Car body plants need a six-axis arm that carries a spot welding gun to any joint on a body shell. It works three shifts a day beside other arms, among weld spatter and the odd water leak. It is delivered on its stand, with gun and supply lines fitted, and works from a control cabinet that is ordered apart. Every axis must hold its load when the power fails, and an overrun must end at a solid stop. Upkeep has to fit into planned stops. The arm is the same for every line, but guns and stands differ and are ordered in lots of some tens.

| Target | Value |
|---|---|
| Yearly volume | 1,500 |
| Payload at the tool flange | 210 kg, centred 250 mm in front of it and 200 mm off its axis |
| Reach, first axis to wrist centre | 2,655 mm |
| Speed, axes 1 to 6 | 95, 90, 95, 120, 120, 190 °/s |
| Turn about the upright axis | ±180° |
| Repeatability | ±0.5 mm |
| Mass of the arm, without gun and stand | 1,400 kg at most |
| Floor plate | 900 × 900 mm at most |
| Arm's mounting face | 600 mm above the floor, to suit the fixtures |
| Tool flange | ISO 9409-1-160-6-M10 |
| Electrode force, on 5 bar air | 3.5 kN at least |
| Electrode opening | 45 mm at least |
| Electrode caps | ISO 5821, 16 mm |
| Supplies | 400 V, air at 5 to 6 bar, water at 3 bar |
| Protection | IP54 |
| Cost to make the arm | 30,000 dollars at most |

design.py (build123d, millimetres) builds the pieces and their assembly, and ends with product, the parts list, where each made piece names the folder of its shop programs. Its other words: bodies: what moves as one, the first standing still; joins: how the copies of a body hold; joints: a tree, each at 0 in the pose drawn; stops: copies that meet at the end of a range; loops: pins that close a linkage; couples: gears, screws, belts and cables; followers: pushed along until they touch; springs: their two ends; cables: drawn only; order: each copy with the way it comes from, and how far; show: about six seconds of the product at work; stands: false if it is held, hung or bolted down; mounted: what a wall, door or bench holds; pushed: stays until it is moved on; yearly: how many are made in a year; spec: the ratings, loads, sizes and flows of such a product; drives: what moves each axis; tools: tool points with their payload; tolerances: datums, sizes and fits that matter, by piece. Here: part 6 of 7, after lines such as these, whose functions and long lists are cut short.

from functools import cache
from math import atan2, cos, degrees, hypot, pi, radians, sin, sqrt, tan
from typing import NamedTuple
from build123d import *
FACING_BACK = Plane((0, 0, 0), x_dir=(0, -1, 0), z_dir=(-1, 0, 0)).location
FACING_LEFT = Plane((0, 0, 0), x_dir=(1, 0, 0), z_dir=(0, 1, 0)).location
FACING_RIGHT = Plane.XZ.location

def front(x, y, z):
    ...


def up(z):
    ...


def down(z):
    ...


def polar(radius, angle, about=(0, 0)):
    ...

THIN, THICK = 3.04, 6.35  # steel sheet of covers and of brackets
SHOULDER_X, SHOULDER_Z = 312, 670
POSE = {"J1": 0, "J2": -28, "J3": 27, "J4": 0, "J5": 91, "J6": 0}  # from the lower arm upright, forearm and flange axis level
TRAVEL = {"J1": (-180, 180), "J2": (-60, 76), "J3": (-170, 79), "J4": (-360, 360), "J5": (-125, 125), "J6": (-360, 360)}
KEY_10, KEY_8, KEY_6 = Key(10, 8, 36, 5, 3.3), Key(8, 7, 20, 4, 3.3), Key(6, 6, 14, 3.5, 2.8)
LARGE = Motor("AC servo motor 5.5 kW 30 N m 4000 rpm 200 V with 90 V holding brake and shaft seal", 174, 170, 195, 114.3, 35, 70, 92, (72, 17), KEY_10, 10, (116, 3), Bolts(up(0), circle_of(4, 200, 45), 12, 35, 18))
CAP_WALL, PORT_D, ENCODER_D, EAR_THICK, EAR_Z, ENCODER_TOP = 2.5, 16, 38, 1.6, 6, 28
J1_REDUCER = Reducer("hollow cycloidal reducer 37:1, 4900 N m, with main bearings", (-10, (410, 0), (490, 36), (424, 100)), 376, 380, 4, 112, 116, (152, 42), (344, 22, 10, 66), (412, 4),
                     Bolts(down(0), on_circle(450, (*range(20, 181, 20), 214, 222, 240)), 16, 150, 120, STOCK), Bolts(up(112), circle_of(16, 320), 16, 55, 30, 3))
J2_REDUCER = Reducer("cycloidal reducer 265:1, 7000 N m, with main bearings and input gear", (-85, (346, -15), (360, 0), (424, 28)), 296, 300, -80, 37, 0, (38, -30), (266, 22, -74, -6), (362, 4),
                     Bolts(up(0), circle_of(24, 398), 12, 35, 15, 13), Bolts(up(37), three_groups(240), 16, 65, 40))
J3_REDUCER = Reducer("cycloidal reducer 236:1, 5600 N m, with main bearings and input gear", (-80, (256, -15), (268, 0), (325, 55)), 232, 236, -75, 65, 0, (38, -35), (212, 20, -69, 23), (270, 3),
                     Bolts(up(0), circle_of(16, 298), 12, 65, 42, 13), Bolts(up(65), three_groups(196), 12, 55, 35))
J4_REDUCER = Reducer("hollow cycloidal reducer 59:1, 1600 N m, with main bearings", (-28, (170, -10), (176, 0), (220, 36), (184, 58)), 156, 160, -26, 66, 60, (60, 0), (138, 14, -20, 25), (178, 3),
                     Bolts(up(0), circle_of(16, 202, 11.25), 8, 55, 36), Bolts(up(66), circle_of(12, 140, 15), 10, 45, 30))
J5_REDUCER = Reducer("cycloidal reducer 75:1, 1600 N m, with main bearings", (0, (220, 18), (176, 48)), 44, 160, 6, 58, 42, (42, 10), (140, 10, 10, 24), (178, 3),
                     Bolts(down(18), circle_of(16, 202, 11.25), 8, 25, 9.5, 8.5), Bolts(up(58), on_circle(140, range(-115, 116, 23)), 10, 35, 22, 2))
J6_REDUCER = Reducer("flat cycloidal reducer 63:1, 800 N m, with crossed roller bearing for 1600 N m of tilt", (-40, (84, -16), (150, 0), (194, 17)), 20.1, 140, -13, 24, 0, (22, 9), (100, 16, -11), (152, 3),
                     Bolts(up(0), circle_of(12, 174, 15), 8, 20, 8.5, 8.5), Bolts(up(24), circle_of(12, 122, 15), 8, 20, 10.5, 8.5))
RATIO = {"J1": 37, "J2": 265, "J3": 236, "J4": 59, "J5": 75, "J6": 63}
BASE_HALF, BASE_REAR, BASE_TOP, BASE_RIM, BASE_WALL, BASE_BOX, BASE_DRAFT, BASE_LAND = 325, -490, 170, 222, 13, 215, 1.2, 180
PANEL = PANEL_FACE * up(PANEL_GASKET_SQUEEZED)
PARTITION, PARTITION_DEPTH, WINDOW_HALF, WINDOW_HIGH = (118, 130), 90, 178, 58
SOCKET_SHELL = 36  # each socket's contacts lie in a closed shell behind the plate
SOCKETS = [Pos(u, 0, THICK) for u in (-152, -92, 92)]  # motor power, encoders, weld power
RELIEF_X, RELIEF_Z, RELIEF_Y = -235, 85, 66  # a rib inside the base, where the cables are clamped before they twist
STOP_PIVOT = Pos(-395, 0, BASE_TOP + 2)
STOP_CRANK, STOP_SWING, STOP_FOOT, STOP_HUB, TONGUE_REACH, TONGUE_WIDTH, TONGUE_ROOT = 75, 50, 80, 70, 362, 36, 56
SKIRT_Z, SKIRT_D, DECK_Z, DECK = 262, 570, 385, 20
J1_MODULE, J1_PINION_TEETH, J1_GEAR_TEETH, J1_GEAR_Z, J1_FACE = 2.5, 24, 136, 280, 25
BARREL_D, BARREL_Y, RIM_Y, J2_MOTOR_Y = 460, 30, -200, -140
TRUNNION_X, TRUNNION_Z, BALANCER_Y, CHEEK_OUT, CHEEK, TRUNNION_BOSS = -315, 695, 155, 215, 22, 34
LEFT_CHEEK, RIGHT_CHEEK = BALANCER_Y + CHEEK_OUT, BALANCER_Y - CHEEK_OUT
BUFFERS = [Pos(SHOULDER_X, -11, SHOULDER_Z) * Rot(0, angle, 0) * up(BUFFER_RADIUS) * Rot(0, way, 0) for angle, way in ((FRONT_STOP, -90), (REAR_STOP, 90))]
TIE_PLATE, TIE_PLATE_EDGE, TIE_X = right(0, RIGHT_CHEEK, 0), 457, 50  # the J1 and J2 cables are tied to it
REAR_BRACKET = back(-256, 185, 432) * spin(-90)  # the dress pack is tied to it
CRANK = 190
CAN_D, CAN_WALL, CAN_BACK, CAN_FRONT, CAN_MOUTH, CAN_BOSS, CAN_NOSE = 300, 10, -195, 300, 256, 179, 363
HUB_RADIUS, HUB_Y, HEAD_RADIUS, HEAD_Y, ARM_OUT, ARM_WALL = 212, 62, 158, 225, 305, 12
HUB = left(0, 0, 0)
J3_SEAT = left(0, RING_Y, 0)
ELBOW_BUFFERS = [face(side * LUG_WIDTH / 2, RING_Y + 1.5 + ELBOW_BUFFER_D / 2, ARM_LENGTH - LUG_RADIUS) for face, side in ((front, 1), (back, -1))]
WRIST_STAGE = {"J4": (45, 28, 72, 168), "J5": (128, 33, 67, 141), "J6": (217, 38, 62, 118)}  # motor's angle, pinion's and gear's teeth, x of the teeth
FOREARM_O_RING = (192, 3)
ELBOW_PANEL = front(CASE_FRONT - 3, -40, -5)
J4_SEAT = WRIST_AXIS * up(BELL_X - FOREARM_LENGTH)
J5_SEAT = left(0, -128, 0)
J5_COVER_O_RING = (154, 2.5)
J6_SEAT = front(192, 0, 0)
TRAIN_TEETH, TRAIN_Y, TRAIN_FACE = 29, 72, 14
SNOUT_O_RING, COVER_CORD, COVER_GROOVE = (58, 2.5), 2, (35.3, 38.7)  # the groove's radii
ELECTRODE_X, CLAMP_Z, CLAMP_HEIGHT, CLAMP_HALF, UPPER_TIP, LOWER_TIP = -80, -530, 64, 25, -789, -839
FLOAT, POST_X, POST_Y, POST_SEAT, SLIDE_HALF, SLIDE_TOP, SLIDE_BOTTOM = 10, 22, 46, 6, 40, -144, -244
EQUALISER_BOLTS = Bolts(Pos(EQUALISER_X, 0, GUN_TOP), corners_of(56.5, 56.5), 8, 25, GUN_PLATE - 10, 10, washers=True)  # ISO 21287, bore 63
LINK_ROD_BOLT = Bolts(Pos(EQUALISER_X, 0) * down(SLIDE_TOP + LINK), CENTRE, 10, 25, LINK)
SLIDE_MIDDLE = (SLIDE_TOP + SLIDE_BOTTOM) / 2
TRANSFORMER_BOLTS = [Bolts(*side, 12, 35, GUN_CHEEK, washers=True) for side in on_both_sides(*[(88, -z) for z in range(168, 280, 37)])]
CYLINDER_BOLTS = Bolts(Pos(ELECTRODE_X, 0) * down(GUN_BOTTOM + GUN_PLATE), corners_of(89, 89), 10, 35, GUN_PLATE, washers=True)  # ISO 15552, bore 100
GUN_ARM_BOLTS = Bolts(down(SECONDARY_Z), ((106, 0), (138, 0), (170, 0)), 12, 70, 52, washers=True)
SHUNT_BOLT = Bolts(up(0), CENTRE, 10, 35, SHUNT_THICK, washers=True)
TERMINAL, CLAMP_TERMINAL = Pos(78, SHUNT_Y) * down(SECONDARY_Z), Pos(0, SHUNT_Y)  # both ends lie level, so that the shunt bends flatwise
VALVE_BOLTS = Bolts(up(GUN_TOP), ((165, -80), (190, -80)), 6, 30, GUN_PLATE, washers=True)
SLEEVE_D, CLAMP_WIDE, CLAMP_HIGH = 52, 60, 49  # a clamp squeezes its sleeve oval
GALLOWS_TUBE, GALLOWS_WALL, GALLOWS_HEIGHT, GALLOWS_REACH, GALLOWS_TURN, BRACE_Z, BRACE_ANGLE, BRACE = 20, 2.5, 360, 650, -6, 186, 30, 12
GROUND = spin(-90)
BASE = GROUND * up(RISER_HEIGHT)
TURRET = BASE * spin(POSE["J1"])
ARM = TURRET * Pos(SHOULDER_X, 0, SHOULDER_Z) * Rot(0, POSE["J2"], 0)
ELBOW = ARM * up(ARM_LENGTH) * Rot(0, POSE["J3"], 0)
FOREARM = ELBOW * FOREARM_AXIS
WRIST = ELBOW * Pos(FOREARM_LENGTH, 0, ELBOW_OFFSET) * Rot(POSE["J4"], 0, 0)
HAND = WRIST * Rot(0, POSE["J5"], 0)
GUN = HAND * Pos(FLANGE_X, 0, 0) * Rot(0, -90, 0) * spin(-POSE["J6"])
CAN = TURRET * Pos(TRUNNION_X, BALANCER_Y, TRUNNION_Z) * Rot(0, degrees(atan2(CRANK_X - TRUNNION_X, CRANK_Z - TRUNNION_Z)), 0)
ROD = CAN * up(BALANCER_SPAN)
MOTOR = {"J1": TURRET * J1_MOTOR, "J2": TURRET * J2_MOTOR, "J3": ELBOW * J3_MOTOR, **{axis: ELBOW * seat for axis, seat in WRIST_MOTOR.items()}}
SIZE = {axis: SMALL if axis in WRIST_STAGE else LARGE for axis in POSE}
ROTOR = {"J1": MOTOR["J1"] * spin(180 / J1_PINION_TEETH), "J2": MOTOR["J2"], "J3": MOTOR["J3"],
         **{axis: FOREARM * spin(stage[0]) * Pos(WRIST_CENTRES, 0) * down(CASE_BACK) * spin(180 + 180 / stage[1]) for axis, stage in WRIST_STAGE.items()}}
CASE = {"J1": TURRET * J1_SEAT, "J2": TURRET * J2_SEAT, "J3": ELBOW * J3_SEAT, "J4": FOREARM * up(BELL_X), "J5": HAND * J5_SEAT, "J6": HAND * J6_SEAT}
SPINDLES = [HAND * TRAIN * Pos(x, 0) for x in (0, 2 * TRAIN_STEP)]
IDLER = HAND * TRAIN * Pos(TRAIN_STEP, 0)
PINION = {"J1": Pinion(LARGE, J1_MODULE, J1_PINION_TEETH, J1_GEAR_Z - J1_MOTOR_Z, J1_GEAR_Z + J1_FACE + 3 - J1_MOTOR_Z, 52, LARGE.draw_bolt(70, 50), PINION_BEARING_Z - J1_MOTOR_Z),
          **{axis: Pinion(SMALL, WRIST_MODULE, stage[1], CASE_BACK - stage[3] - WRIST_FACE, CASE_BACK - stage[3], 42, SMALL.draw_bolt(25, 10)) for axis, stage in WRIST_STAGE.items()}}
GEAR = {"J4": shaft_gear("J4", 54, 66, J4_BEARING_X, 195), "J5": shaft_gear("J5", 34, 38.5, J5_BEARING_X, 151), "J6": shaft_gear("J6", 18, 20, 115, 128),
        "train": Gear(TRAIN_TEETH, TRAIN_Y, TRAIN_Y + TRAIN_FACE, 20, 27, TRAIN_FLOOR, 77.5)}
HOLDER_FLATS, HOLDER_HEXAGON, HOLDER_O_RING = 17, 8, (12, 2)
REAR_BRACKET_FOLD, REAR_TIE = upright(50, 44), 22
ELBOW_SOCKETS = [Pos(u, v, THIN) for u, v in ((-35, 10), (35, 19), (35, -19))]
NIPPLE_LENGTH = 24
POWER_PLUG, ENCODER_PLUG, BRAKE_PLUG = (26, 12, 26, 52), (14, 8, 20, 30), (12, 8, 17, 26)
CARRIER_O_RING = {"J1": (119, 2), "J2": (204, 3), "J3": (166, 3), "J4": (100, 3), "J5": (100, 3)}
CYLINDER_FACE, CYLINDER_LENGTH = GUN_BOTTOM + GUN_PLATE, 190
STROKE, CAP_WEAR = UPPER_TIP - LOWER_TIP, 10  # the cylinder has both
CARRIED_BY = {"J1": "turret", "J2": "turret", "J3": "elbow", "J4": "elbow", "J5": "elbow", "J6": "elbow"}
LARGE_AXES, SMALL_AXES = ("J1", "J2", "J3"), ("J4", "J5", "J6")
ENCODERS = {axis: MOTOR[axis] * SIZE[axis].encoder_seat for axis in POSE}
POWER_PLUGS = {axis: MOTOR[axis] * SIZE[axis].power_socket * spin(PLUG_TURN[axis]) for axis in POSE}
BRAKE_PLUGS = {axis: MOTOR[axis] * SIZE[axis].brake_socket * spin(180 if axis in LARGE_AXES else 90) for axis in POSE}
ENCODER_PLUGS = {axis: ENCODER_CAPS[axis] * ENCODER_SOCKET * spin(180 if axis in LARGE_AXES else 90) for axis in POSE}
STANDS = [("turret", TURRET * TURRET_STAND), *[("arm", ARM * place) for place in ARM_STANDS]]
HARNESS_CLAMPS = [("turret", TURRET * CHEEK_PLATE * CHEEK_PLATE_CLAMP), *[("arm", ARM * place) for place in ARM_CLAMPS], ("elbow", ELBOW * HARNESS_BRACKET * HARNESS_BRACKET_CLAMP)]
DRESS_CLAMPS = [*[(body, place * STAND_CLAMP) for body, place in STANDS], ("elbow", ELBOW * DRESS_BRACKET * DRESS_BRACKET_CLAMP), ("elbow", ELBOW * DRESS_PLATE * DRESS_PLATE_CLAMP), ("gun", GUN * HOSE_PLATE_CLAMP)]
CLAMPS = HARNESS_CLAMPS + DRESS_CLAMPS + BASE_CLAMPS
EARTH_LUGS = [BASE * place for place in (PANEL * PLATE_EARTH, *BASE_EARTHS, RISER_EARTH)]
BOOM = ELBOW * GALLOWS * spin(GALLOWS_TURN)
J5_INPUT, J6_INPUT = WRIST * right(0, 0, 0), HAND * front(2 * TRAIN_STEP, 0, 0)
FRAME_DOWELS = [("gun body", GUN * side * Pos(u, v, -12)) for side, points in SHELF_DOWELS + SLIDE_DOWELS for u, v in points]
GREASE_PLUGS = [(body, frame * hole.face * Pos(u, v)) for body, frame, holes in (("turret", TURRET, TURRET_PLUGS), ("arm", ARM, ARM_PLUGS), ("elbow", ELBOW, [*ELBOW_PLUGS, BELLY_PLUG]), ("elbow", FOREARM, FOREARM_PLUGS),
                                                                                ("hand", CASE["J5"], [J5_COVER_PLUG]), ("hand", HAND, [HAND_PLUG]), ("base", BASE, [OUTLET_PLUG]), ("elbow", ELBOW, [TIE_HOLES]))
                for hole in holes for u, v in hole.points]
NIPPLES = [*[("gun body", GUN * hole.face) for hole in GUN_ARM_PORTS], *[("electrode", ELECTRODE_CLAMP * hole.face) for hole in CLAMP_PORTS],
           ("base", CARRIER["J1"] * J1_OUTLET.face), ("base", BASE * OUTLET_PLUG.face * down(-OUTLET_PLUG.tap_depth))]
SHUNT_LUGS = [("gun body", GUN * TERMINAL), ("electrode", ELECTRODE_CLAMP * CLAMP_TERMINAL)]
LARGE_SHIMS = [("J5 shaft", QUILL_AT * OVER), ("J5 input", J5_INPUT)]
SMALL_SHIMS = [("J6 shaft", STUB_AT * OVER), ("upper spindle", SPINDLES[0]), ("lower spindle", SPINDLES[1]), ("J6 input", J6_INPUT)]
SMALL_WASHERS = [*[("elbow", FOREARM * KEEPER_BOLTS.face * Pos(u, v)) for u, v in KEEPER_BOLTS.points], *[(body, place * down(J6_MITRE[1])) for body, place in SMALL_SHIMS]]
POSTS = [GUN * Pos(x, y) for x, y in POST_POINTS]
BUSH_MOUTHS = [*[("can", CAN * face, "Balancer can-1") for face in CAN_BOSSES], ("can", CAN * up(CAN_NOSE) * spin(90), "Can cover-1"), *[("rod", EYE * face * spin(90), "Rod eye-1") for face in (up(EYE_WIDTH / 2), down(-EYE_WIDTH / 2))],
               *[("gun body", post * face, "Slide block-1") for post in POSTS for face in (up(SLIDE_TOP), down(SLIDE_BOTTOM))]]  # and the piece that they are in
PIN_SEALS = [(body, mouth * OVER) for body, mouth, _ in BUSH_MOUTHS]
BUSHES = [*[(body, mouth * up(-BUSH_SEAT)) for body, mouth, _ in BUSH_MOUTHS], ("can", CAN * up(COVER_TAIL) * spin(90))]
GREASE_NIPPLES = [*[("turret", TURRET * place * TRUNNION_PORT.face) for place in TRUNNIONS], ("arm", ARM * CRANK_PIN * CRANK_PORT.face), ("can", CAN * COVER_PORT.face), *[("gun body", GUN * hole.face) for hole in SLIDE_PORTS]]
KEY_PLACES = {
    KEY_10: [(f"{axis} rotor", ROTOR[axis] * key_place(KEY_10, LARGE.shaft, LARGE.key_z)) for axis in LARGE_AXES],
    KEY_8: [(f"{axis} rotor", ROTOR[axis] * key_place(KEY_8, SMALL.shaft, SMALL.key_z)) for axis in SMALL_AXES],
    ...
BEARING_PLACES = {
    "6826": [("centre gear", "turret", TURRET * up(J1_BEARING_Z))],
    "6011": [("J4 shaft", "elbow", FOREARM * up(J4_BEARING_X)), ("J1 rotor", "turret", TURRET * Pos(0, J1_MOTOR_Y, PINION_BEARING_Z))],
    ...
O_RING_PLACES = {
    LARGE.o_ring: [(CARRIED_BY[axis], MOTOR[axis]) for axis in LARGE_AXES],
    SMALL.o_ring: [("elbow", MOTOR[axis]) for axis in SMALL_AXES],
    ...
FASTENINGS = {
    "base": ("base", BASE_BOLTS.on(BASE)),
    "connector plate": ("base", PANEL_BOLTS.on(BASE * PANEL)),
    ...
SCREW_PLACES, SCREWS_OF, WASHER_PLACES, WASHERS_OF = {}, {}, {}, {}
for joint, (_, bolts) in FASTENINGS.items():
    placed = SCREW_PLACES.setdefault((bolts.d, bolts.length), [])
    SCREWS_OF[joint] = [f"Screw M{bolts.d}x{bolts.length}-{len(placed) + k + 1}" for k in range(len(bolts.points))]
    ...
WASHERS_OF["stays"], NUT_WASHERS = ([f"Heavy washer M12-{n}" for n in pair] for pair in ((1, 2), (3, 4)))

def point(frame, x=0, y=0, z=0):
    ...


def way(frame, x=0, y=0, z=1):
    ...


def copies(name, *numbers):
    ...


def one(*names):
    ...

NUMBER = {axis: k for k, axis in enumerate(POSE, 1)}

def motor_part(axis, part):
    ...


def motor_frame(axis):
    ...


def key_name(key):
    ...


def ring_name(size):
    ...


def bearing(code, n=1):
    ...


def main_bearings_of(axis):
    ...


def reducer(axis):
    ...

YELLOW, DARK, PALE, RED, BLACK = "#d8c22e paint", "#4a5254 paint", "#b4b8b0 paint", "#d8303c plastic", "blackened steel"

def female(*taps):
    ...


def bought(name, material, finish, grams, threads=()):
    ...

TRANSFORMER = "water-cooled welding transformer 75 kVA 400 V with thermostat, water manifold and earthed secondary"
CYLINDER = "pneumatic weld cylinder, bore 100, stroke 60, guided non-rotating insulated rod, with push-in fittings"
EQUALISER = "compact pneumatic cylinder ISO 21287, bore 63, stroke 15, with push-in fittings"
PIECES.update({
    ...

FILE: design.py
    "Wave spring": {**bought("bearing preload wave washer 74 x 84 x 0.7, 300 N at 3 high", "spring steel", BLACK, 7), "flexible": True},
    "Stub needle cup": bought("drawn cup needle bearing HK1812 18x24x12", "steel", "steel", 13),
    "Idler needle cup": bought("drawn cup needle bearing HK2512 25x32x12", "steel", "steel", 20),
    "Thrust washer": bought("hardened thrust washer AS2542 25x42x1", "steel", "steel", 7),
    "Seal ring": bought("hardened inner ring IR 55x65x28, ground without lead", "steel", "steel", 200),
    "Rod bush": bought("self-lubricating sintered bronze bush ISO 2795 20x24x20, filled with oil", "sintered bronze", "bronze", 19),
    "Shim 35": bought("shim ring DIN 988 35x45x0.5", "steel", "steel", 2.5),
    "Shim 15": bought("shim ring DIN 988 15x21x0.5", "steel", "steel", 0.6),
    "Transformer": bought(TRANSFORMER, "steel", "#27333a paint", 26000, female(*[bolts.taps() for bolts in TRANSFORMER_BOLTS], GUN_ARM_BOLTS.taps(), SHUNT_BOLT.on(TERMINAL).taps())),
    "Transformer frame": bought(TRANSFORMER, "aluminium", "aluminium", 1100),
    "Valve": bought("block of two 5/2 solenoid valves 24 V 2 W, spring return, with the equaliser's pressure regulator, silencers and push-in fittings", "aluminium", "white paint", 350, female(VALVE_BOLTS.taps())),
    "Cylinder": bought(CYLINDER, "aluminium", "#6f7772 paint", 6500, female(CYLINDER_BOLTS.taps())),
    "Cylinder rod": bought(CYLINDER, "steel", "steel", 3200),
    "Equaliser": bought(EQUALISER, "aluminium", "aluminium", 600, female(EQUALISER_BOLTS.taps())),
    "Equaliser rod": bought(EQUALISER, "steel", "steel", 180, female(LINK_ROD_BOLT.taps())),
    "Frame dowel": {"bought": "ISO2338 8x24"},
    "Cross pin": {"bought": "ISO2338 8x50"},
    "Heavy washer M12": bought("heavy washer DIN 7349 M12, 13x30x6, 200 HV", "steel", BLACK, 27),
    "Nut M12": {"bought": "ISO4032 M12", "finish": BLACK},
    "Electrode cap": bought("electrode cap ISO 5821 16 x 20, CuCr1Zr", "copper", "copper", 24),
})

# ---------------------------------------------------------------- bodies
BODIES = {
    "base": one("Riser foot"),
    "swing stop": one("Swing stop", "Stop sleeve") + copies("Spring anchor", 1, 2),
    "turret": one("Turret", "J1 reducer case", "J2 reducer case", "Pipe seal", "Motor guard", "Side cover", "Cheek plate", "Tie plate", "Rear bracket") + copies("Buffer", 1, 2) + copies("Trunnion pin", 1, 2),
    "arm": one("Lower arm", "J2 reducer carrier", "J3 reducer carrier", "Arm cover", "Crank pin") + copies("Elbow buffer", 1, 2),
    "elbow": one("Elbow housing", "J3 reducer case", "Forearm", "J4 reducer case", "Elbow panel", "Grommet", "Harness bracket", "Dress bracket", "Dress plate",
                 "Gallows foot", "Gallows post", "Gallows boom", "Gallows brace") + copies("Forearm seal", 1, 2) + copies("Round socket", 1, 2, 3) + copies("Lock nut", 1, 2, 3),
    "wrist": one("Wrist body", "J4 reducer carrier", "J5 reducer carrier", "Wrist seal", "Wave spring"),
    "hand": one("Tilting housing", "J5 reducer case", "J5 cover", "Gear case", "Gear cover", "Cover O-ring", "Idler pin", "Thrust washer", "Snout sleeve", "J6 reducer case"),
    "gun": one("Tool flange", "J6 reducer carrier", "Gun adapter", "Dowel", "Insulating disc", "Gun plate", "Hose plate", "Valve", "Equaliser") + copies("Ceramic dowel", 1, 2)
    + copies("Insulating sleeve", *range(1, 7)) + copies("Slide post", 1, 2) + copies("Bumper ring", 1, 2, 3, 4) + copies("Post cap", 1, 2),
    "gun body": one("Slide block", "Slide link", "Equaliser rod", "Cylinder shelf", "Transformer", "Cylinder", "Gun arm", "Lower holder", "Lower water tube") + copies("Arm stay", 1, 2, 3, 4)
    + copies("Nut M12", 1, 2) + NUT_WASHERS + copies("Channel strip", 1, 2) + copies("Gun cheek", 1, 2) + copies("Transformer frame", 1, 2) + ["Electrode cap-2"],
    "electrode": one("Cylinder rod", "Electrode clamp", "Cross pin", "Upper holder", "Upper water tube", "Electrode cap"),
    "can": one("Balancer can", "Can cover", "Can cap", "Guide bar", "Outer spring", "Inner spring", "Core spring"),
    "rod": one("Balancer rod", "Piston", "Guide bush", "Rod eye"),
    "centre gear": one("Centre gear", "J1 reducer input"),
    "J4 shaft": one("J4 tube", "J4 gear", "Snap ring", "J4 reducer input") + copies("Seal ring", 1, 2),
    "J5 shaft": one("J5 tube", "J5 gear", "Quill", "J5 mitre driver", "Stub needle cup", "Stub snap ring") + copies("Rod bush", 1, 2),
    "J6 shaft": one("J6 rod", "J6 gear", "Stub shaft", "J6 mitre driver"),
    "J5 input": one("J5 reducer input", "J5 mitre follower"),
    "upper spindle": one("Cross spindle", "Spindle spacer", "Train gear", "Washer M8", "J6 mitre follower"),
    "idler": one("Idler gear", "Idler needle cup"),
    "lower spindle": ["Cross spindle-2", "Spindle spacer-2", "Train gear-2", "Washer M8-2", "J6 mitre driver-2"],
    "J6 input": ["J6 reducer input-1", "J6 mitre follower-2"],
}
ON_MOTOR = {axis: f"{axis} pinion-1" if axis in PINION else f"{axis} reducer input-1" for axis in POSE}
for axis, n in NUMBER.items():
    BODIES[f"{axis} rotor"] = [motor_part(axis, "rotor"), ON_MOTOR[axis], f"Encoder disc-{n}"]
    BODIES[CARRIED_BY[axis]] += [*motor_frame(axis), f"Power plug-{n}", f"Brake plug-{n}", *[f"Encoder {part}-{n}" for part in ("case", "gasket", "cap", "socket", "plug")]]
    BODIES[FASTENINGS[f"{axis} case"][0]] += one(f"{axis} output seal")
    BODIES[FASTENINGS[f"{axis} carrier"][0]] += main_bearings_of(axis)
LISTED = {"Bush": BUSHES, "Cable clamp": CLAMPS, "Clamp stand": STANDS, "Grease plug": GREASE_PLUGS, "Hose nipple": NIPPLES, "Shunt lug": SHUNT_LUGS, "Washer M6": SMALL_WASHERS,
          "Shim 35": LARGE_SHIMS, "Shim 15": SMALL_SHIMS, "Pin seal": PIN_SEALS, "Grease nipple": GREASE_NIPPLES, "Frame dowel": FRAME_DOWELS,
          **{key_name(key): places for key, places in KEY_PLACES.items()}, **{ring_name(size): places for size, places in O_RING_PLACES.items()},
          **{f"Bearing {code} {ring}": [place[k:] for place in places] for code, places in BEARING_PLACES.items() for k, ring in enumerate(("inner", "outer"))}}
for name, places in LISTED.items():
    for n, place in enumerate(places, 1):
        BODIES[place[0]].append(f"{name}-{n}")
for joint, (body, _) in FASTENINGS.items():
    BODIES[body] += SCREWS_OF[joint] + WASHERS_OF.get(joint, [])

# ---------------------------------------------------------------- joins
BEARING_SEATS = {("6826", 1): one("Centre gear", "Turret"), ("6011", 1): one("J4 tube", "Forearm"), ("6807", 1): one("J5 tube", "J4 tube"), ("6811", 1): one("Gear case", "Wrist body"),
                 ("6002", 1): one("J6 rod", "Elbow housing"), ("6011", 2): one("J1 pinion", "Turret"), ("6902", 1): one("Stub shaft", "Quill"),
                 **{("6209", n): one("Quill", "Wrist body") for n in (1, 2)},
                 **{("6004", n): [f"Cross spindle-{(n + 1) // 2}", "Gear case-1"] for n in (1, 2, 3, 4)}}
JOINS = [
    # MAG fillet welds
    *[[f"Riser wall-{n}", other, "weld"] for n in (1, 2, 3, 4) for other in ("Riser foot-1", "Riser top-1", f"Riser wall-{n % 4 + 1}", f"Riser rib-{2 * n - 1}", f"Riser rib-{2 * n}")],
    *[[f"Riser rib-{n}", plate, "weld"] for n in range(1, 9) for plate in one("Riser foot", "Riser top")],
    *[[f"Gallows {a}-1", f"Gallows {b}-1", "weld"] for a, b in (("foot", "post"), ("post", "boom"), ("brace", "post"), ("brace", "boom"))],
    # The inner rings are pressed on; the outer ones sit in transition fits, drawn line to line
    *[[ring, seat, "press"] for which, seats in BEARING_SEATS.items() for ring, seat in zip(bearing(*which), seats)],
    *[[f"{part}-{n}", seat, "press"] for n, (_, _, seat) in enumerate(BUSH_MOUTHS, 1) for part in ("Bush", "Pin seal")], [f"Bush-{len(BUSHES)}", "Can cover-1", "press"],
    *[[*one(a, b), "press"] for a, b in (("Guide bush", "Balancer rod"), ("Idler pin", "Gear case"), ("Pipe seal", "Turret"), ("Wrist seal", "Wrist body"), ("Dowel", "Tool flange"),
                                        ("J5 mitre driver", "Quill"), ("J5 mitre follower", "J5 reducer input"), ("J6 mitre driver", "Stub shaft"), ("J6 mitre follower", "Cross spindle"),
                                        ("Grommet", "Elbow housing"), ("Stub needle cup", "Quill"), ("Idler needle cup", "Idler gear"), ("Snout sleeve", "Gear case"), ("Stop sleeve", "Swing stop"))],
    *[[f"{part}-{n}", seat, "press"] for part, seat in (("Forearm seal", "Forearm-1"), ("Seal ring", "J4 tube-1"), ("Pipe bush", "Cable pipe-1"), ("Base dowel", "Riser top-1"), ("Ceramic dowel", "Gun adapter-1")) for n in (1, 2)],
    *[[f"Bumper ring-{n + end}", f"Slide post-{n}", "press"] for n in (1, 2) for end in (0, 2)], ["Cross pin-1", "Electrode clamp-1", "press"],
    *[[f"Frame dowel-{n}", "Cylinder shelf-1" if n <= 4 else "Slide block-1", "press"] for n in range(1, 9)],
    *[[f"Spring anchor-{n}", "Swing stop-1" if n <= 2 else "Base-1", "press"] for n in range(1, 5)],
    ["J6 mitre driver-2", "Cross spindle-2", "press"], ["J6 mitre follower-2", "J6 reducer input-1", "press"],
    ["Electrode cap-1", "Upper holder-1", "press"], ["Electrode cap-2", "Lower holder-1", "press"],  # self-holding tapers, twisted off when worn
    *[[f"Channel strip-{n}", "Gun arm-1", "solder"] for n in (1, 2)],
    [*one("Upper water tube", "Electrode clamp"), "solder"], [*one("Lower water tube", "Gun arm"), "solder"],
    ["Snap ring-1", "J4 tube-1", "snap"], ["Stub snap ring-1", "Quill-1", "snap"],
    *[[f"{axis} gear-1", f"{axis} {shaft}-1", "press"] for axis, shaft in zip(SMALL_AXES, ("tube", "tube", "rod"))],
    *[[f"Train gear-{n}", f"Cross spindle-{n}", "press"] for n in (1, 2)],
    # The plugs are pushed in and locked by their coupling rings
    *[[f"{plug} plug-{n}", motor_part(axis, part), "press"] for axis, n in NUMBER.items() for plug, part in (("Power", "stator"), ("Brake", "brake"))],
    *[[f"Encoder {part}-{n}", f"Encoder socket-{n}", "press"] for n in NUMBER.values() for part in ("plug", "cap")],
    *[[f"Rod bush-{n}", "J5 tube-1", "glue"] for n in (1, 2)],  # with an oil-tolerant retaining compound
]


# ---------------------------------------------------------------- joints and gearing
def hinge(name, on, moves, frame, **more):
    return {"name": name, "type": "hinge", "on": on, "moves": moves, "at": point(frame), "axis": way(frame), **more}


def balancer_at(j2):
    """Its span from trunnion to crank pin, and its dip, at an angle of J2."""
    x, z = polar(CRANK, 180 - j2, (SHOULDER_X - TRUNNION_X, SHOULDER_Z - TRUNNION_Z))
    return hypot(x, z), -degrees(atan2(z, x))


def balancer_range(k):
    swept = [balancer_at(j2)[k] - balancer_at(POSE["J2"])[k] for j2 in range(TRAVEL["J2"][0], TRAVEL["J2"][1] + 1)]
    return [round(min(swept) - 0.1, 1), round(max(swept) + 0.1, 1)]


LINKS = ("base", "turret", "arm", "elbow", "wrist", "hand", "gun")
AXES = (TURRET * up(SKIRT_Z), ARM * HUB * up(BARREL_Y), ELBOW * J3_SEAT, WRIST * J4_SEAT, HAND * J5_SEAT, HAND * J6_SEAT)
JOINTS = [
    # The arm's own travel. With gun and dress pack fitted, the controller keeps to what they allow
    *[hinge(axis, LINKS[k], LINKS[k + 1], AXES[k], range=[end - POSE[axis] for end in TRAVEL[axis]]) for k, axis in enumerate(POSE)],
    {"name": "equalise", "type": "slide", "on": "gun", "moves": "gun body", "at": point(POSTS[0], z=SLIDE_MIDDLE), "axis": way(GUN), "range": [0, FLOAT]},
    {"name": "squeeze", "type": "slide", "on": "gun body", "moves": "electrode", "at": point(GUN, ELECTRODE_X, 0, CYLINDER_FACE), "axis": way(GUN, z=-1), "range": [0, STROKE]},
    hinge("stop swing", "base", "swing stop", BASE * STOP_PIVOT, range=[-STOP_SWING, STOP_SWING]),
    hinge("balancer swing", "turret", "can", CAN * FACING_LEFT, range=balancer_range(1)),
    {"name": "balancer stroke", "type": "slide", "on": "can", "moves": "rod", "at": point(CAN, z=CAN_FRONT), "axis": way(CAN), "range": balancer_range(0)},
    *[hinge(body, on, body, frame) for body, on, frame in (
        ("centre gear", "turret", TURRET * up(J1_GEAR_Z)), *[(f"{axis} rotor", CARRIED_BY[axis], ROTOR[axis]) for axis in POSE],
        *[(f"{axis} shaft", "elbow", FOREARM * down(GEAR[axis].start)) for axis in SMALL_AXES], ("J5 input", "wrist", J5_INPUT),
        ("upper spindle", "hand", SPINDLES[0] * up(TRAIN_Y)), ("idler", "hand", IDLER * up(TRAIN_Y)), ("lower spindle", "hand", SPINDLES[1] * up(TRAIN_Y)), ("J6 input", "hand", J6_INPUT))],
]


def couple(follows, drive, ratio, between, unit=False):
    return {"follows": follows, "drive": drive, "ratio": ratio, "between": between, **({"unit": True} if unit else {})}


# The wrist is a differential: the J5 and J6 shafts also turn once with each turn of J4, and the J6 shaft once with each turn of J5.
# The controller adds these turns to the motors'. Each train is listed for its own axis alone
COUPLES = [
    *[couple(body, axis, RATIO[axis], one(f"{axis} reducer input", f"{axis} reducer " + ("case" if axis == "J5" else "carrier")), True) for axis, body in zip(POSE, ("centre gear", "J2 rotor", "J3 rotor", "J4 shaft", "J5 input", "J6 input"))],
    couple("J1 rotor", "centre gear", -J1_GEAR_TEETH / J1_PINION_TEETH, one("J1 pinion", "Centre gear")),
    couple("J5 shaft", "J5 input", -1, one("J5 mitre driver", "J5 mitre follower")),
    couple("lower spindle", "J6 input", -1, ["J6 mitre driver-2", "J6 mitre follower-2"]),
    couple("idler", "lower spindle", -1, ["Idler gear-1", "Train gear-2"]),
    couple("upper spindle", "idler", -1, one("Train gear", "Idler gear")),
    couple("J6 shaft", "upper spindle", -1, one("J6 mitre driver", "J6 mitre follower")),
    *[couple(f"{axis} rotor", f"{axis} shaft", -stage[2] / stage[1], one(f"{axis} pinion", f"{axis} gear")) for axis, stage in WRIST_STAGE.items()],
]
# Motor torque x ratio x 0.8 at most, and no more than the reducer bears: overall ratios 210, 265, 236, 152, 152 and 103.
RATINGS = {"J1": (4900, 12000, 95), "J2": (6360, 15000, 90), "J3": (5600, 14000, 95), "J4": (1400, 3600, 120), "J5": (1360, 3500, 120), "J6": (800, 2000, 190)}
DRIVES = [
    *[{"joint": axis, "by": [motor_part(axis, "stator"), motor_part(axis, "rotor")], "rated": rated, "peak": peak, "speed": speed, "brake": True, **({"with": "J4"} if axis in ("J5", "J6") else {})}
      for axis, (rated, peak, speed) in RATINGS.items()],
    {"joint": "squeeze", "by": one("Cylinder", "Cylinder rod"), "rated": 3900, "peak": 4700, "speed": 250},  # 5 and 6 bar
    {"joint": "equalise", "by": one("Equaliser", "Equaliser rod"), "rated": 1450, "peak": 1740, "speed": 100},  # 5 and 6 bar
]


# ---------------------------------------------------------------- order of assembly
def put(names, frame=None, travel=0):
    """One step: the copies come in along -z of the frame, or along +z if travel is negative."""
    names = [names] if isinstance(names, str) else names
    return {"put": names, **({"from": way(frame, z=travel), "travel": abs(travel)} if travel else {})}


def drive(*joints):
    return [put(names[joint], (bolts := FASTENINGS[joint][1]).face, bolts.length + bolts.sunk + 2) for joint in joints for names in (WASHERS_OF, SCREWS_OF) if joint in names]


def drive_from_outside(joint):
    """Screws under an overhang: each is brought over its hole from the side, and then driven."""
    bolts = FASTENINGS[joint][1]
    return [{"put": [name], "path": [[(bolts.length + bolts.sunk + 5) * c for c in way(bolts.face)], [450 * c for c in way(bolts.face, u, v, 0)]]} for name, (u, v) in zip(SCREWS_OF[joint], bolts.points)]


def group(name, *steps):
    return {"group": name, "steps": list(steps)}


def put_key(key, n):
    return put(f"{key_name(key)}-{n}", KEY_PLACES[key][n - 1][1], 12)


def put_ring(size, n=1, travel=-130):
    return put(f"{ring_name(size)}-{n}", O_RING_PLACES[size][n - 1][1], travel)


def put_motor(axis, travel):
    m, n = SIZE[axis], NUMBER[axis]
    own, brake_plug, recessed = (n - 1) % 3 + 1, [put(f"Brake plug-{n}", BRAKE_PLUGS[axis], 10)], axis == "J2"
    return [group(f"{axis} motor", put([*motor_frame(axis), motor_part(axis, "rotor")]), *drive(f"{axis} end cover"), *screwed([f"Encoder case-{n}", f"Encoder disc-{n}"], f"{axis} encoder hub", f"{axis} encoder"),
                  group(f"{axis} cap", put(f"Encoder cap-{n}"), put(f"Encoder socket-{n}", ENCODER_PLUGS[axis], 20)), put(f"Encoder gasket-{n}", MOTOR[axis], 40), *screwed(f"@{axis} cap", f"{axis} cap"), put_ring(m.o_ring, own),
                  put_key(m.key, own), put("@long pinion" if axis == "J1" else ON_MOTOR[axis], MOTOR[axis], -90), *drive(f"{axis} draw bolt"), *brake_plug * recessed),
            put(f"@{axis} motor", MOTOR[axis], travel), *drive(f"{axis} motor"), *brake_plug * (not recessed),
            put(f"Encoder plug-{n}", ENCODER_PLUGS[axis], 50 if m is LARGE else 14), put(f"Power plug-{n}", POWER_PLUGS[axis], 14)]


def screwed(name, *joints, travel=40):
    return [put(name, FASTENINGS[joints[0]][1].face, travel), *drive(*joints)]


def put_nipples(*numbers):
    return [put(f"Hose nipple-{n}", NIPPLES[n - 1][1], 15) for n in numbers]


def put_grease_nipples(*numbers):
    return [put(f"Grease nipple-{n}", GREASE_NIPPLES[n - 1][1], 25) for n in numbers]


def put_bushes(*numbers):
    return [put(f"{part}-{n}", BUSH_MOUTHS[n - 1][1], 40) for n in numbers for part in ("Bush", "Pin seal")]


def put_dowels(first):
    return [put(copies("Frame dowel", n, n + 1), FRAME_DOWELS[n][1], 20) for n in (first, first + 2)]


def put_mitre(name, n):
    frame = SMALL_SHIMS[n - 1][1]
    return [put(f"Shim 15-{n}", frame, -30), put(name, frame, -30), *screwed(f"Washer M6-{3 + n}", f"mitre {n}", travel=20)]


def put_spindle(n):
    frame, body = SPINDLES[n - 1], ("upper spindle", "lower spindle")[n - 1]
    return [put(bearing("6004", 2 * n - 1), frame, -30), put(f"Cross spindle-{n}", frame, -70), put(f"Spindle spacer-{n}", frame, 60), put(bearing("6004", 2 * n), frame, 50),
            {"put": [f"{key_name(KEY_6)}-{5 + n}"], "path": [[4 * v for v in way(frame, 1, 0, 0)], [35 * v for v in way(frame)]]},
            put(f"Train gear-{n}", frame, 40), put(f"Washer M8-{n}", frame, 30), *drive(body), *put_mitre(("J6 mitre follower-1", "J6 mitre driver-2")[n - 1], 1 + n)]


ORDER = [
    put("Riser foot-1"),
    *[put(f"Riser wall-{n}", GROUND, 600) for n in (1, 2, 3, 4)], put(copies("Riser rib", *range(1, 9)), GROUND, 600), put("Riser top-1", GROUND, 60), put(copies("Base dowel", 1, 2), GROUND, 40),
    group("first axis",
          put(reducer("J1")), put_ring(J1_REDUCER.o_ring), *screwed("Centre gear-1", "centre gear"), put(bearing("6826"), BASE, 40),
          group("turret", put("Turret-1"), put("Pipe seal-1", BASE, -140)), put("@turret", BASE, 160), *drive("J1 case, low", "J1 case"),
          put_ring(CARRIER_O_RING["J1"]), *screwed("Cable pipe-1", "pipe", travel=270), *screwed("Base-1", "J1 carrier", travel=120),
          put("Pipe bush-1", BASE, 20), put("Pipe bush-2", BASE, -20), *put_nipples(5, 6), *screwed("Earth lug-2", "earth 2"), *screwed("Cable clamp-11", "clamp 11"), *screwed("Cable clamp-12", "clamp 12")),
    put("@first axis", BASE, 60), *drive_from_outside("base"), *screwed("Earth lug-3", "earth 3"), *screwed("Earth lug-4", "earth 4"),
    group("connector plate", put("Connector plate-1"), *screwed("Earth lug-1", "earth 1"), put(copies("Bulkhead union", 1, 2, 3), BASE * PANEL, 40), put(copies("Lock nut", 4, 5, 6), BASE * PANEL, -30)),
    put("Panel gasket-1", BASE * PANEL, 20), *screwed("@connector plate", "connector plate"), put(one("Panel socket", "Signal socket", "Weld socket"), BASE * PANEL, 40), *drive("socket 1", "socket 2", "socket 3"),
    *screwed("Battery box-1", "battery box", travel=70), put(copies("Cell", 1, 2, 3, 4), BASE * PANEL, 80), *screwed("Battery lid-1", "battery lid"),
    put("Swing stop-1", BASE * FACING_BACK, 160), put("Stop sleeve-1", BASE, 50), *screwed("Stop pin-1", "stop pin", travel=180), *drive("stop screws"),
    put(copies("Spring anchor", 1, 2, 3, 4), BASE, 20), put(copies("Return spring", 1, 2), BASE, 30),
    *screwed("Post guard-1", "post guard"), *[put(f"Buffer-{n}", TURRET * place, 20) for n, place in enumerate(BUFFERS, 1)],
    *screwed("Tie plate-1", "tie plate", travel=15), *screwed("Rear bracket-1", "rear bracket"),
    group("long pinion", put("J1 pinion-1"), put(bearing("6011", 2), BASE, 180)), *put_motor("J1", 240),
    group("J2 reducer", put(reducer("J2")), put_ring(J2_REDUCER.o_ring), put_ring(CARRIER_O_RING["J2"])), *screwed("@J2 reducer", "J2 case", travel=120),
    *screwed("Lower arm-1", "J2 carrier", travel=80), *put_motor("J2", 200),
    # The springs are closed in under a press. Jack screws in the cap's holes push the piston while the pins go in or out; they are not drawn
    group("balancer",
          put("Balancer rod-1"), put("Guide bush-1", ROD, -40), put("Piston-1", ROD, -50), put(one("Outer spring", "Inner spring", "Core spring"), ROD, 600),
          group("can cover", put("Can cover-1"), put(f"Bush-{len(BUSHES)}", ROD, -40), *put_bushes(3), *put_grease_nipples(4)), put("@can cover", ROD, 200),
          group("eye", put("Rod eye-1"), *put_bushes(4, 5)), put("@eye", ROD, 40),
          group("can", put("Balancer can-1"), *put_bushes(1, 2)), put("@can", ROD, -480), *drive("can cover"),
          group("cap", put("Can cap-1"), put("Guide bar-1", ROD, 30)), *screwed("@cap", "can cap", travel=250)),
    put("@balancer", ROD, -700), *screwed("Trunnion pin-1", "trunnion 1", travel=70), *screwed("Trunnion pin-2", "trunnion 2", travel=70), *screwed("Crank pin-1", "crank pin", travel=140),
    group("upper arm",
          put("Elbow housing-1"),
          group("J3 reducer", put(reducer("J3")), put_ring(J3_REDUCER.o_ring), put_ring(CARRIER_O_RING["J3"])), *screwed("@J3 reducer", "J3 case", travel=110),
          group("forearm",
                put("Forearm-1"), put("Forearm seal-1", FOREARM, -50), put("Forearm seal-2", FOREARM, 130), put(bearing("6011"), FOREARM, -40), *screwed(copies("Washer M6", 1, 2, 3), "keepers"), put_ring(FOREARM_O_RING),
                group("outer shaft", put("J4 tube-1"), put("Seal ring-1", FOREARM, -110), put("Seal ring-2", FOREARM, 90), put(bearing("6807"), FOREARM, -20), put("Snap ring-1", FOREARM, -10)),
                put("@outer shaft", FOREARM, 850), put_key(KEY_6, 1), put("J4 gear-1", FOREARM, -70),
                group("middle shaft", put("J5 tube-1"), put("Rod bush-1", FOREARM, -480), put("Rod bush-2", FOREARM, 30)), put("@middle shaft", FOREARM, 870), put_key(KEY_6, 2), put("J5 gear-1", FOREARM, -40),
                # The rod's bearing is pressed on at the bench, by its inner ring; the outer ring slides into the elbow with the forearm
                group("inner shaft", put("J6 rod-1"), put_key(KEY_6, 3), put("J6 gear-1", FOREARM, -50), put(bearing("6002"), FOREARM, -20)), put("@inner shaft", FOREARM, -1000)),
          *screwed("@forearm", "forearm", travel=150),
          group("J4 reducer", put(reducer("J4")), put_ring(J4_REDUCER.o_ring), put_ring(CARRIER_O_RING["J4"])), *screwed("@J4 reducer", "J4 case", travel=190)),
    *[put(f"Elbow buffer-{n}", ARM * place, 20) for n, place in enumerate(ELBOW_BUFFERS, 1)], put("@upper arm", CASE["J3"], -60), *drive("J3 carrier"),
    group("wrist",
          put("Wrist body-1"), put(bearing("6811"), SPINDLES[0], 40), put("Wrist seal-1", SPINDLES[0], 30),
          group("quill", put("Quill-1"), put(bearing("6209", 1), FOREARM, -40), put(bearing("6209", 2), FOREARM, 130), put("Shim 35-1", FOREARM, 50), put_key(KEY_6, 4), put("J5 mitre driver-1", FOREARM, 50),
                put(bearing("6902"), FOREARM, -50), put("Stub snap ring-1", FOREARM, -40), put("Stub needle cup-1", FOREARM, 20), put("Stub shaft-1", FOREARM, 200),
                *put_mitre("J6 mitre driver-1", 1)),
          put("Wave spring-1", FOREARM, -120), put("@quill", FOREARM, -230),
          put("Tilting housing-1", J6_INPUT, 240),
          group("J5 reducer", put(reducer("J5")), put_ring(J5_REDUCER.o_ring, 2), put_ring(CARRIER_O_RING["J5"], 2), put("Shim 35-2", J5_INPUT, -50), put_key(KEY_6, 5), put("J5 mitre follower-1", J5_INPUT, -50)),
          *screwed("@J5 reducer", "J5 case", "J5 carrier", travel=110), put_ring(J5_COVER_O_RING), *screwed("J5 cover-1", "J5 cover"),
          group("J6 reducer", put(reducer("J6")), put_ring(J6_REDUCER.o_ring), *put_mitre("J6 mitre follower-2", 4)),
          *screwed("@J6 reducer", "J6 case", travel=80), group("tool flange", put("Tool flange-1"), put("Dowel-1", GUN, -30)), *screwed("@tool flange", "J6 carrier"),
          group("gear train", put("Gear case-1"), put("Snout sleeve-1", IDLER, -40), *put_spindle(1), *put_spindle(2),
                group("idler", put("Idler gear-1"), put("Idler needle cup-1", IDLER, -20), put("Idler pin-1", IDLER, 30), put("Thrust washer-1", IDLER, -20)),
                put("@idler", IDLER, 40), put("Cover O-ring-1", IDLER, 20), *screwed("Gear cover-1", "gear cover")),
          put_ring(SNOUT_O_RING), *screwed("@gear train", "gear case", travel=100)),
    put("@wrist", FOREARM, 80), *drive_from_outside("J4 carrier"),
    *[put(f"Grease plug-{n}", place, 12) for n, (_, place) in enumerate(GREASE_PLUGS, 1)],
    *put_motor("J3", 300), *put_motor("J5", 140), *put_motor("J4", 140), *put_motor("J6", 140),
    put("Grommet-1", ELBOW, -25), group("tool sockets", put("Elbow panel-1"), put(copies("Round socket", 1, 2, 3), ELBOW * ELBOW_PANEL, 30), put(copies("Lock nut", 1, 2, 3), ELBOW * ELBOW_PANEL, -30)), *screwed("@tool sockets", "elbow panel"),
    group("turret clamp", put("Cheek plate-1"), *screwed("Cable clamp-1", "clamp 1")), *screwed("@turret clamp", "cheek plate"),
    *[step for name in ("Motor guard", "Side cover", "Arm cover", "Harness bracket", "Dress bracket", "Dress plate") for step in screwed(f"{name}-1", name.lower(), travel=30)],
    *[step for n in (1, 2, 3) for step in screwed(f"Clamp stand-{n}", f"stand {n}")],
    group("gallows", put("Gallows foot-1"), put("Gallows post-1", BOOM, 30), put("Gallows boom-1", BOOM, 30), put("Gallows brace-1", BOOM * FACING_LEFT, 40)), *screwed("@gallows", "gallows"),
    *screwed("Gun adapter-1", "adapter"), put(copies("Ceramic dowel", 1, 2), GUN, -30),
    group("gun",
          put("Gun cheek-2"), put(copies("Arm stay", 3, 4), GUN * FACING_LEFT, 20),
          group("electrode", put("Electrode clamp-1"), put("Upper water tube-1", GUN, -40), group("upper holder", put("Upper holder-1"), put_ring(HOLDER_O_RING, 1, 30)), put("@upper holder", GUN, -220),
                put("Electrode cap-1", GUN, -20), *put_nipples(3, 4), *screwed("Shunt lug-2", "shunt 2")),
          group("weld cylinder", put(one("Cylinder", "Cylinder rod")), *screwed("Cylinder shelf-1", "cylinder", travel=250), *put_dowels(1), put("@electrode", GUN, -30), put("Cross pin-1", GUN * FACING_BACK, 60)),
          put("@weld cylinder", GUN * FACING_LEFT, 30), *drive("shelf 2"),
          group("slide", put(one("Equaliser", "Equaliser rod")), *screwed("Slide link-1", "link rod"),
                group("slide block", put("Slide block-1"), *put_bushes(6, 7, 8, 9), *put_dowels(5)), put("@slide block", GUN, -30), *drive("link"),
                group("gun plate", put("Gun plate-1"), put(copies("Slide post", 1, 2), GUN, -30), *drive("post 1", "post 2"), put(copies("Bumper ring", 1, 2), GUN, -130),
                      put("Valve-1", GUN, -30), *drive("valve"), *screwed("Hose plate-1", "hose plate")),
                *screwed("@gun plate", "equaliser", travel=190), put(copies("Bumper ring", 3, 4), GUN, -20), *screwed(copies("Post cap", 1, 2), "post cap 1", "post cap 2")),
          put("@slide", GUN * FACING_LEFT, 180), *drive("slide 2"),
          group("fixed arm", put(["Transformer-1", *copies("Transformer frame", 1, 2)]), *screwed("Shunt lug-1", "shunt 1"),
                group("cooled arm", put("Gun arm-1"), put("Channel strip-1", GUN * FACING_RIGHT, 20), put("Channel strip-2", GUN * FACING_LEFT, 20)), *screwed("@cooled arm", "gun arm"),
                *put_nipples(1, 2), put("Lower water tube-1", GUN, 40), group("lower holder", put("Lower holder-1"), put_ring(HOLDER_O_RING, 2, 30)), put("@lower holder", GUN, 50), put("Electrode cap-2", GUN, 20)),
          put("@fixed arm", GUN * FACING_LEFT, 180), *drive("transformer 2"),
          put(copies("Arm stay", 1, 2), GUN * FACING_LEFT, 20), *screwed("Gun cheek-1", "transformer 1", "shelf 1", "slide 1", "stays"), put(NUT_WASHERS, GUN * FACING_RIGHT, 35), put(copies("Nut M12", 1, 2), GUN * FACING_RIGHT, 35),
          put("Insulating disc-1", GUN, 20), put(copies("Insulating sleeve", *range(1, 7)), GUN, -30)),
    *screwed("@gun", "gun"),
    *put_grease_nipples(1, 2, 3, 5, 6),
    *[step for n in range(2, len(HARNESS_CLAMPS + DRESS_CLAMPS) + 1) for step in screwed(f"Cable clamp-{n}", f"clamp {n}", travel=20)],
]


# ---------------------------------------------------------------- cables
def via(body, frame, *stations):
    """Stations (x, y, z, and the way the cable runs there) in a link's frame."""
    return [(body, Vector(point(frame, *s[:3])), Vector(way(frame, *s[3:]))) for s in stations]


def through_clamp(clamp, sense):
    return via(*clamp, *[(0, sense * y, CLAMP_HIGH / 2, 0, sense, 0) for y in (-22, 22)])


def lane(stations, across, beside):
    """The same way, for one cable of a bundle."""
    side, shifted = Vector(way(BASE, 0.6, 0.8, 0.1)), []
    for body, at, along in stations:
        side = (side - along * side.dot(along)).normalized()
        shifted.append((body, at + side * across + along.cross(side) * beside, along))
    return shifted


def cable(d, finish, *stretches):
    return {"d": d, "finish": finish, "through": [[body, [round(v, 2) for v in at], [round(v, 4) for v in along]] for stretch in stretches for body, at, along in stretch]}

def from_base(inlet, in_clamp, x, y):
    """From the connector plate, through a clamp under the base's floor, and up the cable pipe at (x, y)."""
    hose = inlet.position.X > PARTITION[1]
    start = (PANEL * inlet * up(-22 if hose else -SOCKET_SHELL)).position
    past_partition = [(BASE_REAR + PARTITION_DEPTH, start.Y + 4, start.Z, 1, 0.25, 0)] * hose
    across, height = in_clamp[0] + (RELIEF_Y if start.Y > 0 else -RELIEF_Y), in_clamp[1] + RELIEF_Z - CLAMP_HIGH / 2
    return [*via("base", BASE, (*start, 1, 0, 0), *past_partition, *[(RELIEF_X + end, across, height, 1, 0, 0) for end in (-22, 22)], (x, y, 135, 0, 0, 1)), *via("turret", TURRET, (x, y, DECK_Z + 4, 0, 0, 1))]


def earth_lead(*stretches):
    return cable(5, "#9cc030 plastic", *stretches)


def at_lug(n, sense=-1):
    return via("base", EARTH_LUGS[n - 1], (0, 22, 3, 0, sense, 0.3 * sense))


def tie(body, frame, wide, high):
    """A cable tie round the frame's z."""
    return cable(3, "black plastic", via(body, frame, (wide / 2, 0, 0, 0, 1, 0), (0, high / 2, 0, -1, 0, 0), (-wide / 2, 0, 0, 0, -1, 0), (0, -high / 2, 0, 1, 0, 0), (wide / 2, -1, 0, 0, 1, 0)))


def into_plug(axis, plugs, plug):
    return via(CARRIED_BY[axis], plugs[axis], (plug[3], 0, plug[2], -1, 0, 0))


def onto(nipple):
    return via(*nipple, (0, 0, NIPPLE_LENGTH, 0, 0, -1))


TIE_AT = Vector(368, 388, 690)  # where the two sleeves are tied together, beside the shoulder
HOSE_TOP = Vector(980, -130, 620)
SLEEVE, SHEATH = "#6e7176 fabric", "black rubber"
HARNESS = [*through_clamp(HARNESS_CLAMPS[0], -1), *via("turret", TURRET, (*TIE_AT + (0, -SLEEVE_D / 2, 0), 0, 0, 1)), *through_clamp(HARNESS_CLAMPS[1], -1),
           *via("arm", ARM, (75, ARM_OUT + 27, 440, 0, 0, 1)), *through_clamp(HARNESS_CLAMPS[2], -1), *via("arm", ARM, (90, 490, 1050, 0.35, 0.25, 1)), *through_clamp(HARNESS_CLAMPS[3], -1)]
DRESS = [*through_clamp(DRESS_CLAMPS[0], 1), *via("turret", TURRET, (170, 455, 510, 1, -0.1, 0.45), (*TIE_AT + (0, SLEEVE_D / 2, 0), 0, 0, 1)), *through_clamp(DRESS_CLAMPS[1], -1), *through_clamp(DRESS_CLAMPS[2], -1),
         *via("arm", ARM, (20, 555, 1040, 0.45, 0.3, 1), (240, 490, 1290, 0.7, -0.7, 0.55)), *through_clamp(DRESS_CLAMPS[3], -1)]
WRIST_HOSE = [*via("elbow", ELBOW, (650, -115, 270, 0, 0.2, 1), (660, -70, 540, 0.3, 0, 1), (*HOSE_TOP, 1, -0.2, -0.3)),
              *via("gun", GUN, (60, -175, 230, 0.5, -0.1, -1), (150, -160, 10, 0.45, 0.6, -0.7)), *through_clamp(DRESS_CLAMPS[5], 1), *via("gun", GUN, (135, 135, -25, -0.5, 0.5, -0.7), (120, 172, -135, 0, 0.25, -1))]
ACROSS_TURRET = via("turret", TURRET, (25, 130, 462, 0.1, 1, 0.1), (52, 270, 484, 0.3, 1, 0.1))
BEHIND_ELBOW = via("elbow", ELBOW, (110, 172, 265, -1, 0, 0), (-100, 170, 255, -1, -0.1, -0.1))
ROUND_MOTORS = via("elbow", ELBOW, (-235, 30, 215, 0, -1, -0.2))
OVER_ELBOW = via("elbow", ELBOW, (178, 40, 425, 0, -1, 0), (200, -215, 310, 0.2, -0.2, -1), (270, -205, 120, 0.7, 0.1, -0.8))
TO_HOSE = via("elbow", ELBOW, (610, -165, 130, 0.6, 0.3, 0.8))
# Per axis: place in the pipe and lane in the sleeve of the power cable, the same for the encoder cable
LANES = {"J1": ((-22, -22), None, (-34, -8), None), "J2": ((4, -32), None, (20, -28), None),
         "J3": ((30, -10), (0, 0), (16, -14), (0, 16)), "J4": ((32, 6), (14, 8), (4, -12), (0, -16)), "J5": ((18, 2), (-14, 8), (4, 0), (14, -5)), "J6": ((24, 22), (-11, -11), (12, 14), (10, -14))}
BRANCH = {"J1": (via("turret", TURRET, (5 - TIE_X, RIGHT_CHEEK, TIE_PLATE_EDGE - 9, -0.5, -1, 0.3), (-120, -175, 470, -0.3, -0.6, 0.7)), via("turret", TURRET, (-7 - TIE_X, RIGHT_CHEEK, TIE_PLATE_EDGE - 6, -0.5, -1, 0.3), (-135, -110, 620, 0, 0, 1), (-85, -125, 712, 0.6, -0.7, 0.4))),
          "J2": (via("turret", TURRET, (TIE_X - 5, RIGHT_CHEEK, TIE_PLATE_EDGE - 9, 0.6, -1, 0.3), (135, -262, 465, 0.8, -0.4, 0.5)), via("turret", TURRET, (TIE_X + 8, RIGHT_CHEEK, TIE_PLATE_EDGE - 6, 0.6, -1, 0.3), (140, -300, 480, 0.6, -0.6, 0.5)))}


def motor_cable(axis, encoder):
    k, (in_pipe, in_sleeve) = NUMBER[axis] - 1, LANES[axis][2 * encoder:2 * encoder + 2]
    branch = BRANCH[axis][encoder] if axis in BRANCH else lane(ACROSS_TURRET + HARNESS + BEHIND_ELBOW + (ROUND_MOTORS if axis != "J4" else via("elbow", ELBOW, (-205, 115, 215, 0, -1, -0.3))), *in_sleeve)
    plug = into_plug(axis, ENCODER_PLUGS, ENCODER_PLUG) if encoder else into_plug(axis, POWER_PLUGS, POWER_PLUG)
    in_clamp = (8 * k - 20, -9) if encoder else (15 * (k % 3 - 1), 16 - 14 * (k // 3))
    return cable(7 if encoder else 13 if axis in LARGE_AXES else 10, SHEATH, from_base(SOCKETS[encoder] * Pos(16 * (k % 2) - 8, 24 * (k // 2) - 24), in_clamp, *in_pipe), branch, plug)


def brake_lead(axis):
    """The brake's pair branches off the power cable at its plug."""
    _, _, stand, reach = POWER_PLUG
    bow = [(reach + 26, 0, stand + 24, 0, 0, 1), (reach - 6, 0, stand + 48, -1, 0, 0)] if axis in SMALL_AXES else [(reach + 42, -52, stand - 8, 1, -0.2, -0.2)] * (axis == "J1")
    return cable(4, SHEATH, via(CARRIED_BY[axis], POWER_PLUGS[axis], (reach, 0, stand, 1, 0, 0), *bow), into_plug(axis, BRAKE_PLUGS, BRAKE_PLUG))


def dress_line(d, finish, inlet, in_pipe, in_sleeve, *on_gun, body="gun body"):
    out_of_turret = via("turret", TURRET, (-110, 70, 452, -1, 0.6, 0.1), (-255, 170, 460, -1, 0.9, 0), (-325, 350, 452, 0, 1, 0), (-230, 465, 442, 1, 0.25, 0))
    run = out_of_turret + DRESS + OVER_ELBOW + through_clamp(DRESS_CLAMPS[4], 1) + TO_HOSE + WRIST_HOSE
    return cable(d, finish, from_base(inlet, in_sleeve, *in_pipe), lane(run, *in_sleeve), via(body, GUN, *on_gun))


# Supplies, all from the cabinets, which hold their breakers and fuses, through the sockets and unions of the connector plate:
#   socket 1: the six-axis amplifier, 200 V three-phase, and the brake supply, 90 V DC 0.5 A a brake. One power cable to each motor, with earth
#     and brake pair: 4 mm2 for J1 to J3 (25 A, 75 A peak), 1.5 mm2 for J4 to J6 (11 A, 35 A peak). Peaks last under a second: the amplifier's
#     overload guard keeps plugs, contacts and cores within their rated current. The cabinet's two-channel stop circuit drops both.
#   socket 2: the axis card, 5 V 0.3 A and a serial line an encoder, one cable each; the battery box feeds their backup inputs 6 V, 0.1 mA each while the cabinet is off.
#     The tool sockets on the elbow get 24 V 2 A.
#   socket 3: the weld timer, 400 V 190 A at 10% duty with earth, to the transformer; 24 V 0.5 A for the valve and the thermostat.
#   unions: cooling water flow and return, 3 bar; air, 6 bar, to the valve.
CABLES = [
    *[cable(SLEEVE_D, SLEEVE, run) for run in (HARNESS, DRESS, WRIST_HOSE)],
    *[motor_cable(axis, encoder) for axis in POSE for encoder in (0, 1)],
    *[cable(3, SHEATH, via(CARRIED_BY[axis], seat, (0, -36, 15, 0, 1, 0), (0, -ENCODER_D / 2, 15, 0, 1, 0))) for axis, seat in ENCODERS.items()],  # socket to encoder
    *[brake_lead(axis) for axis in POSE],
    cable(8, "#d8d040 plastic", via("turret", TURRET * Pos(TIE_AT), (30, 0, 0, 0, 1, 0), (0, 57, 0, -1, 0, 0), (-30, 0, 0, 0, -1, 0), (0, -57, 0, 1, 0, 0), (30, -1, 0, 0, 1, 0))),  # tie
    cable(4, SHEATH, via("base", BASE * PANEL, (-38, 20, -35, -1, 0, -0.3), (-72, 32, -54, -1, 0.3, 0), (-92, 36, THICK - SOCKET_SHELL, 0, 0, 1))),  # battery lead
    # Earth: from both power sockets to the plate, from there to the base, and from the base to the riser
    *[earth_lead(via("base", BASE * PANEL * socket, (0, -38, -SOCKET_SHELL, 0, 0, -1), *bow), at_lug(1)) for socket, bow in ((SOCKETS[0], [(22, -48, -54, 1, -0.2, 0.3)]), (SOCKETS[2], [(-25, -49, -56, -1, 0, 0), (-92, -49, -44, -1, 0, 0), (-185, -49, -44, -1, 0, 0.2)]))],
    earth_lead(at_lug(1, 1), via("base", BASE, (-440, 120, 40, 1, 0, 0), (-330, 30, 105, 0.5, -1, 0.2), (-305, -62, 125, 1, -0.3, 0.2)), at_lug(2)),
    earth_lead(at_lug(3, 1), at_lug(4)),
    cable(10, SHEATH, via(*NIPPLES[4], (0, 0, NIPPLE_LENGTH, 0, 0, 1)), via("base", BASE, (0, 170, 62, 0, 1, -0.1)), onto(NIPPLES[5])),  # spent grease from J1
    *[tie("turret", TURRET * front(side * TIE_X, RIGHT_CHEEK - THIN / 2, TIE_PLATE_EDGE - 3), 20, 30) for side in (-1, 1)],
    tie("turret", TURRET * REAR_BRACKET * Pos(-24, 0, REAR_TIE), 58, 76),
    cable(4, "grey plastic", via("elbow", BOOM, (GALLOWS_REACH - 25, 0, THICK + GALLOWS_HEIGHT, -1, -0.6, -0.5)), via("elbow", ELBOW, (*HOSE_TOP + (0, 0, SLEEVE_D / 2), -1, -0.6, -0.3))),  # the hose hangs on this cord
    *[cable(5, SHEATH, via("elbow", ELBOW * ELBOW_PANEL * ELBOW_SOCKETS[0], (5, 0, -12, 0, 0, -1)), via("elbow", ELBOW * ELBOW_PANEL * place, (-32, 0, -45, 1, 0, 0), (0, 0, -12, 0, 0, 1))) for place in ELBOW_SOCKETS[1:]],  # on to the other tool sockets
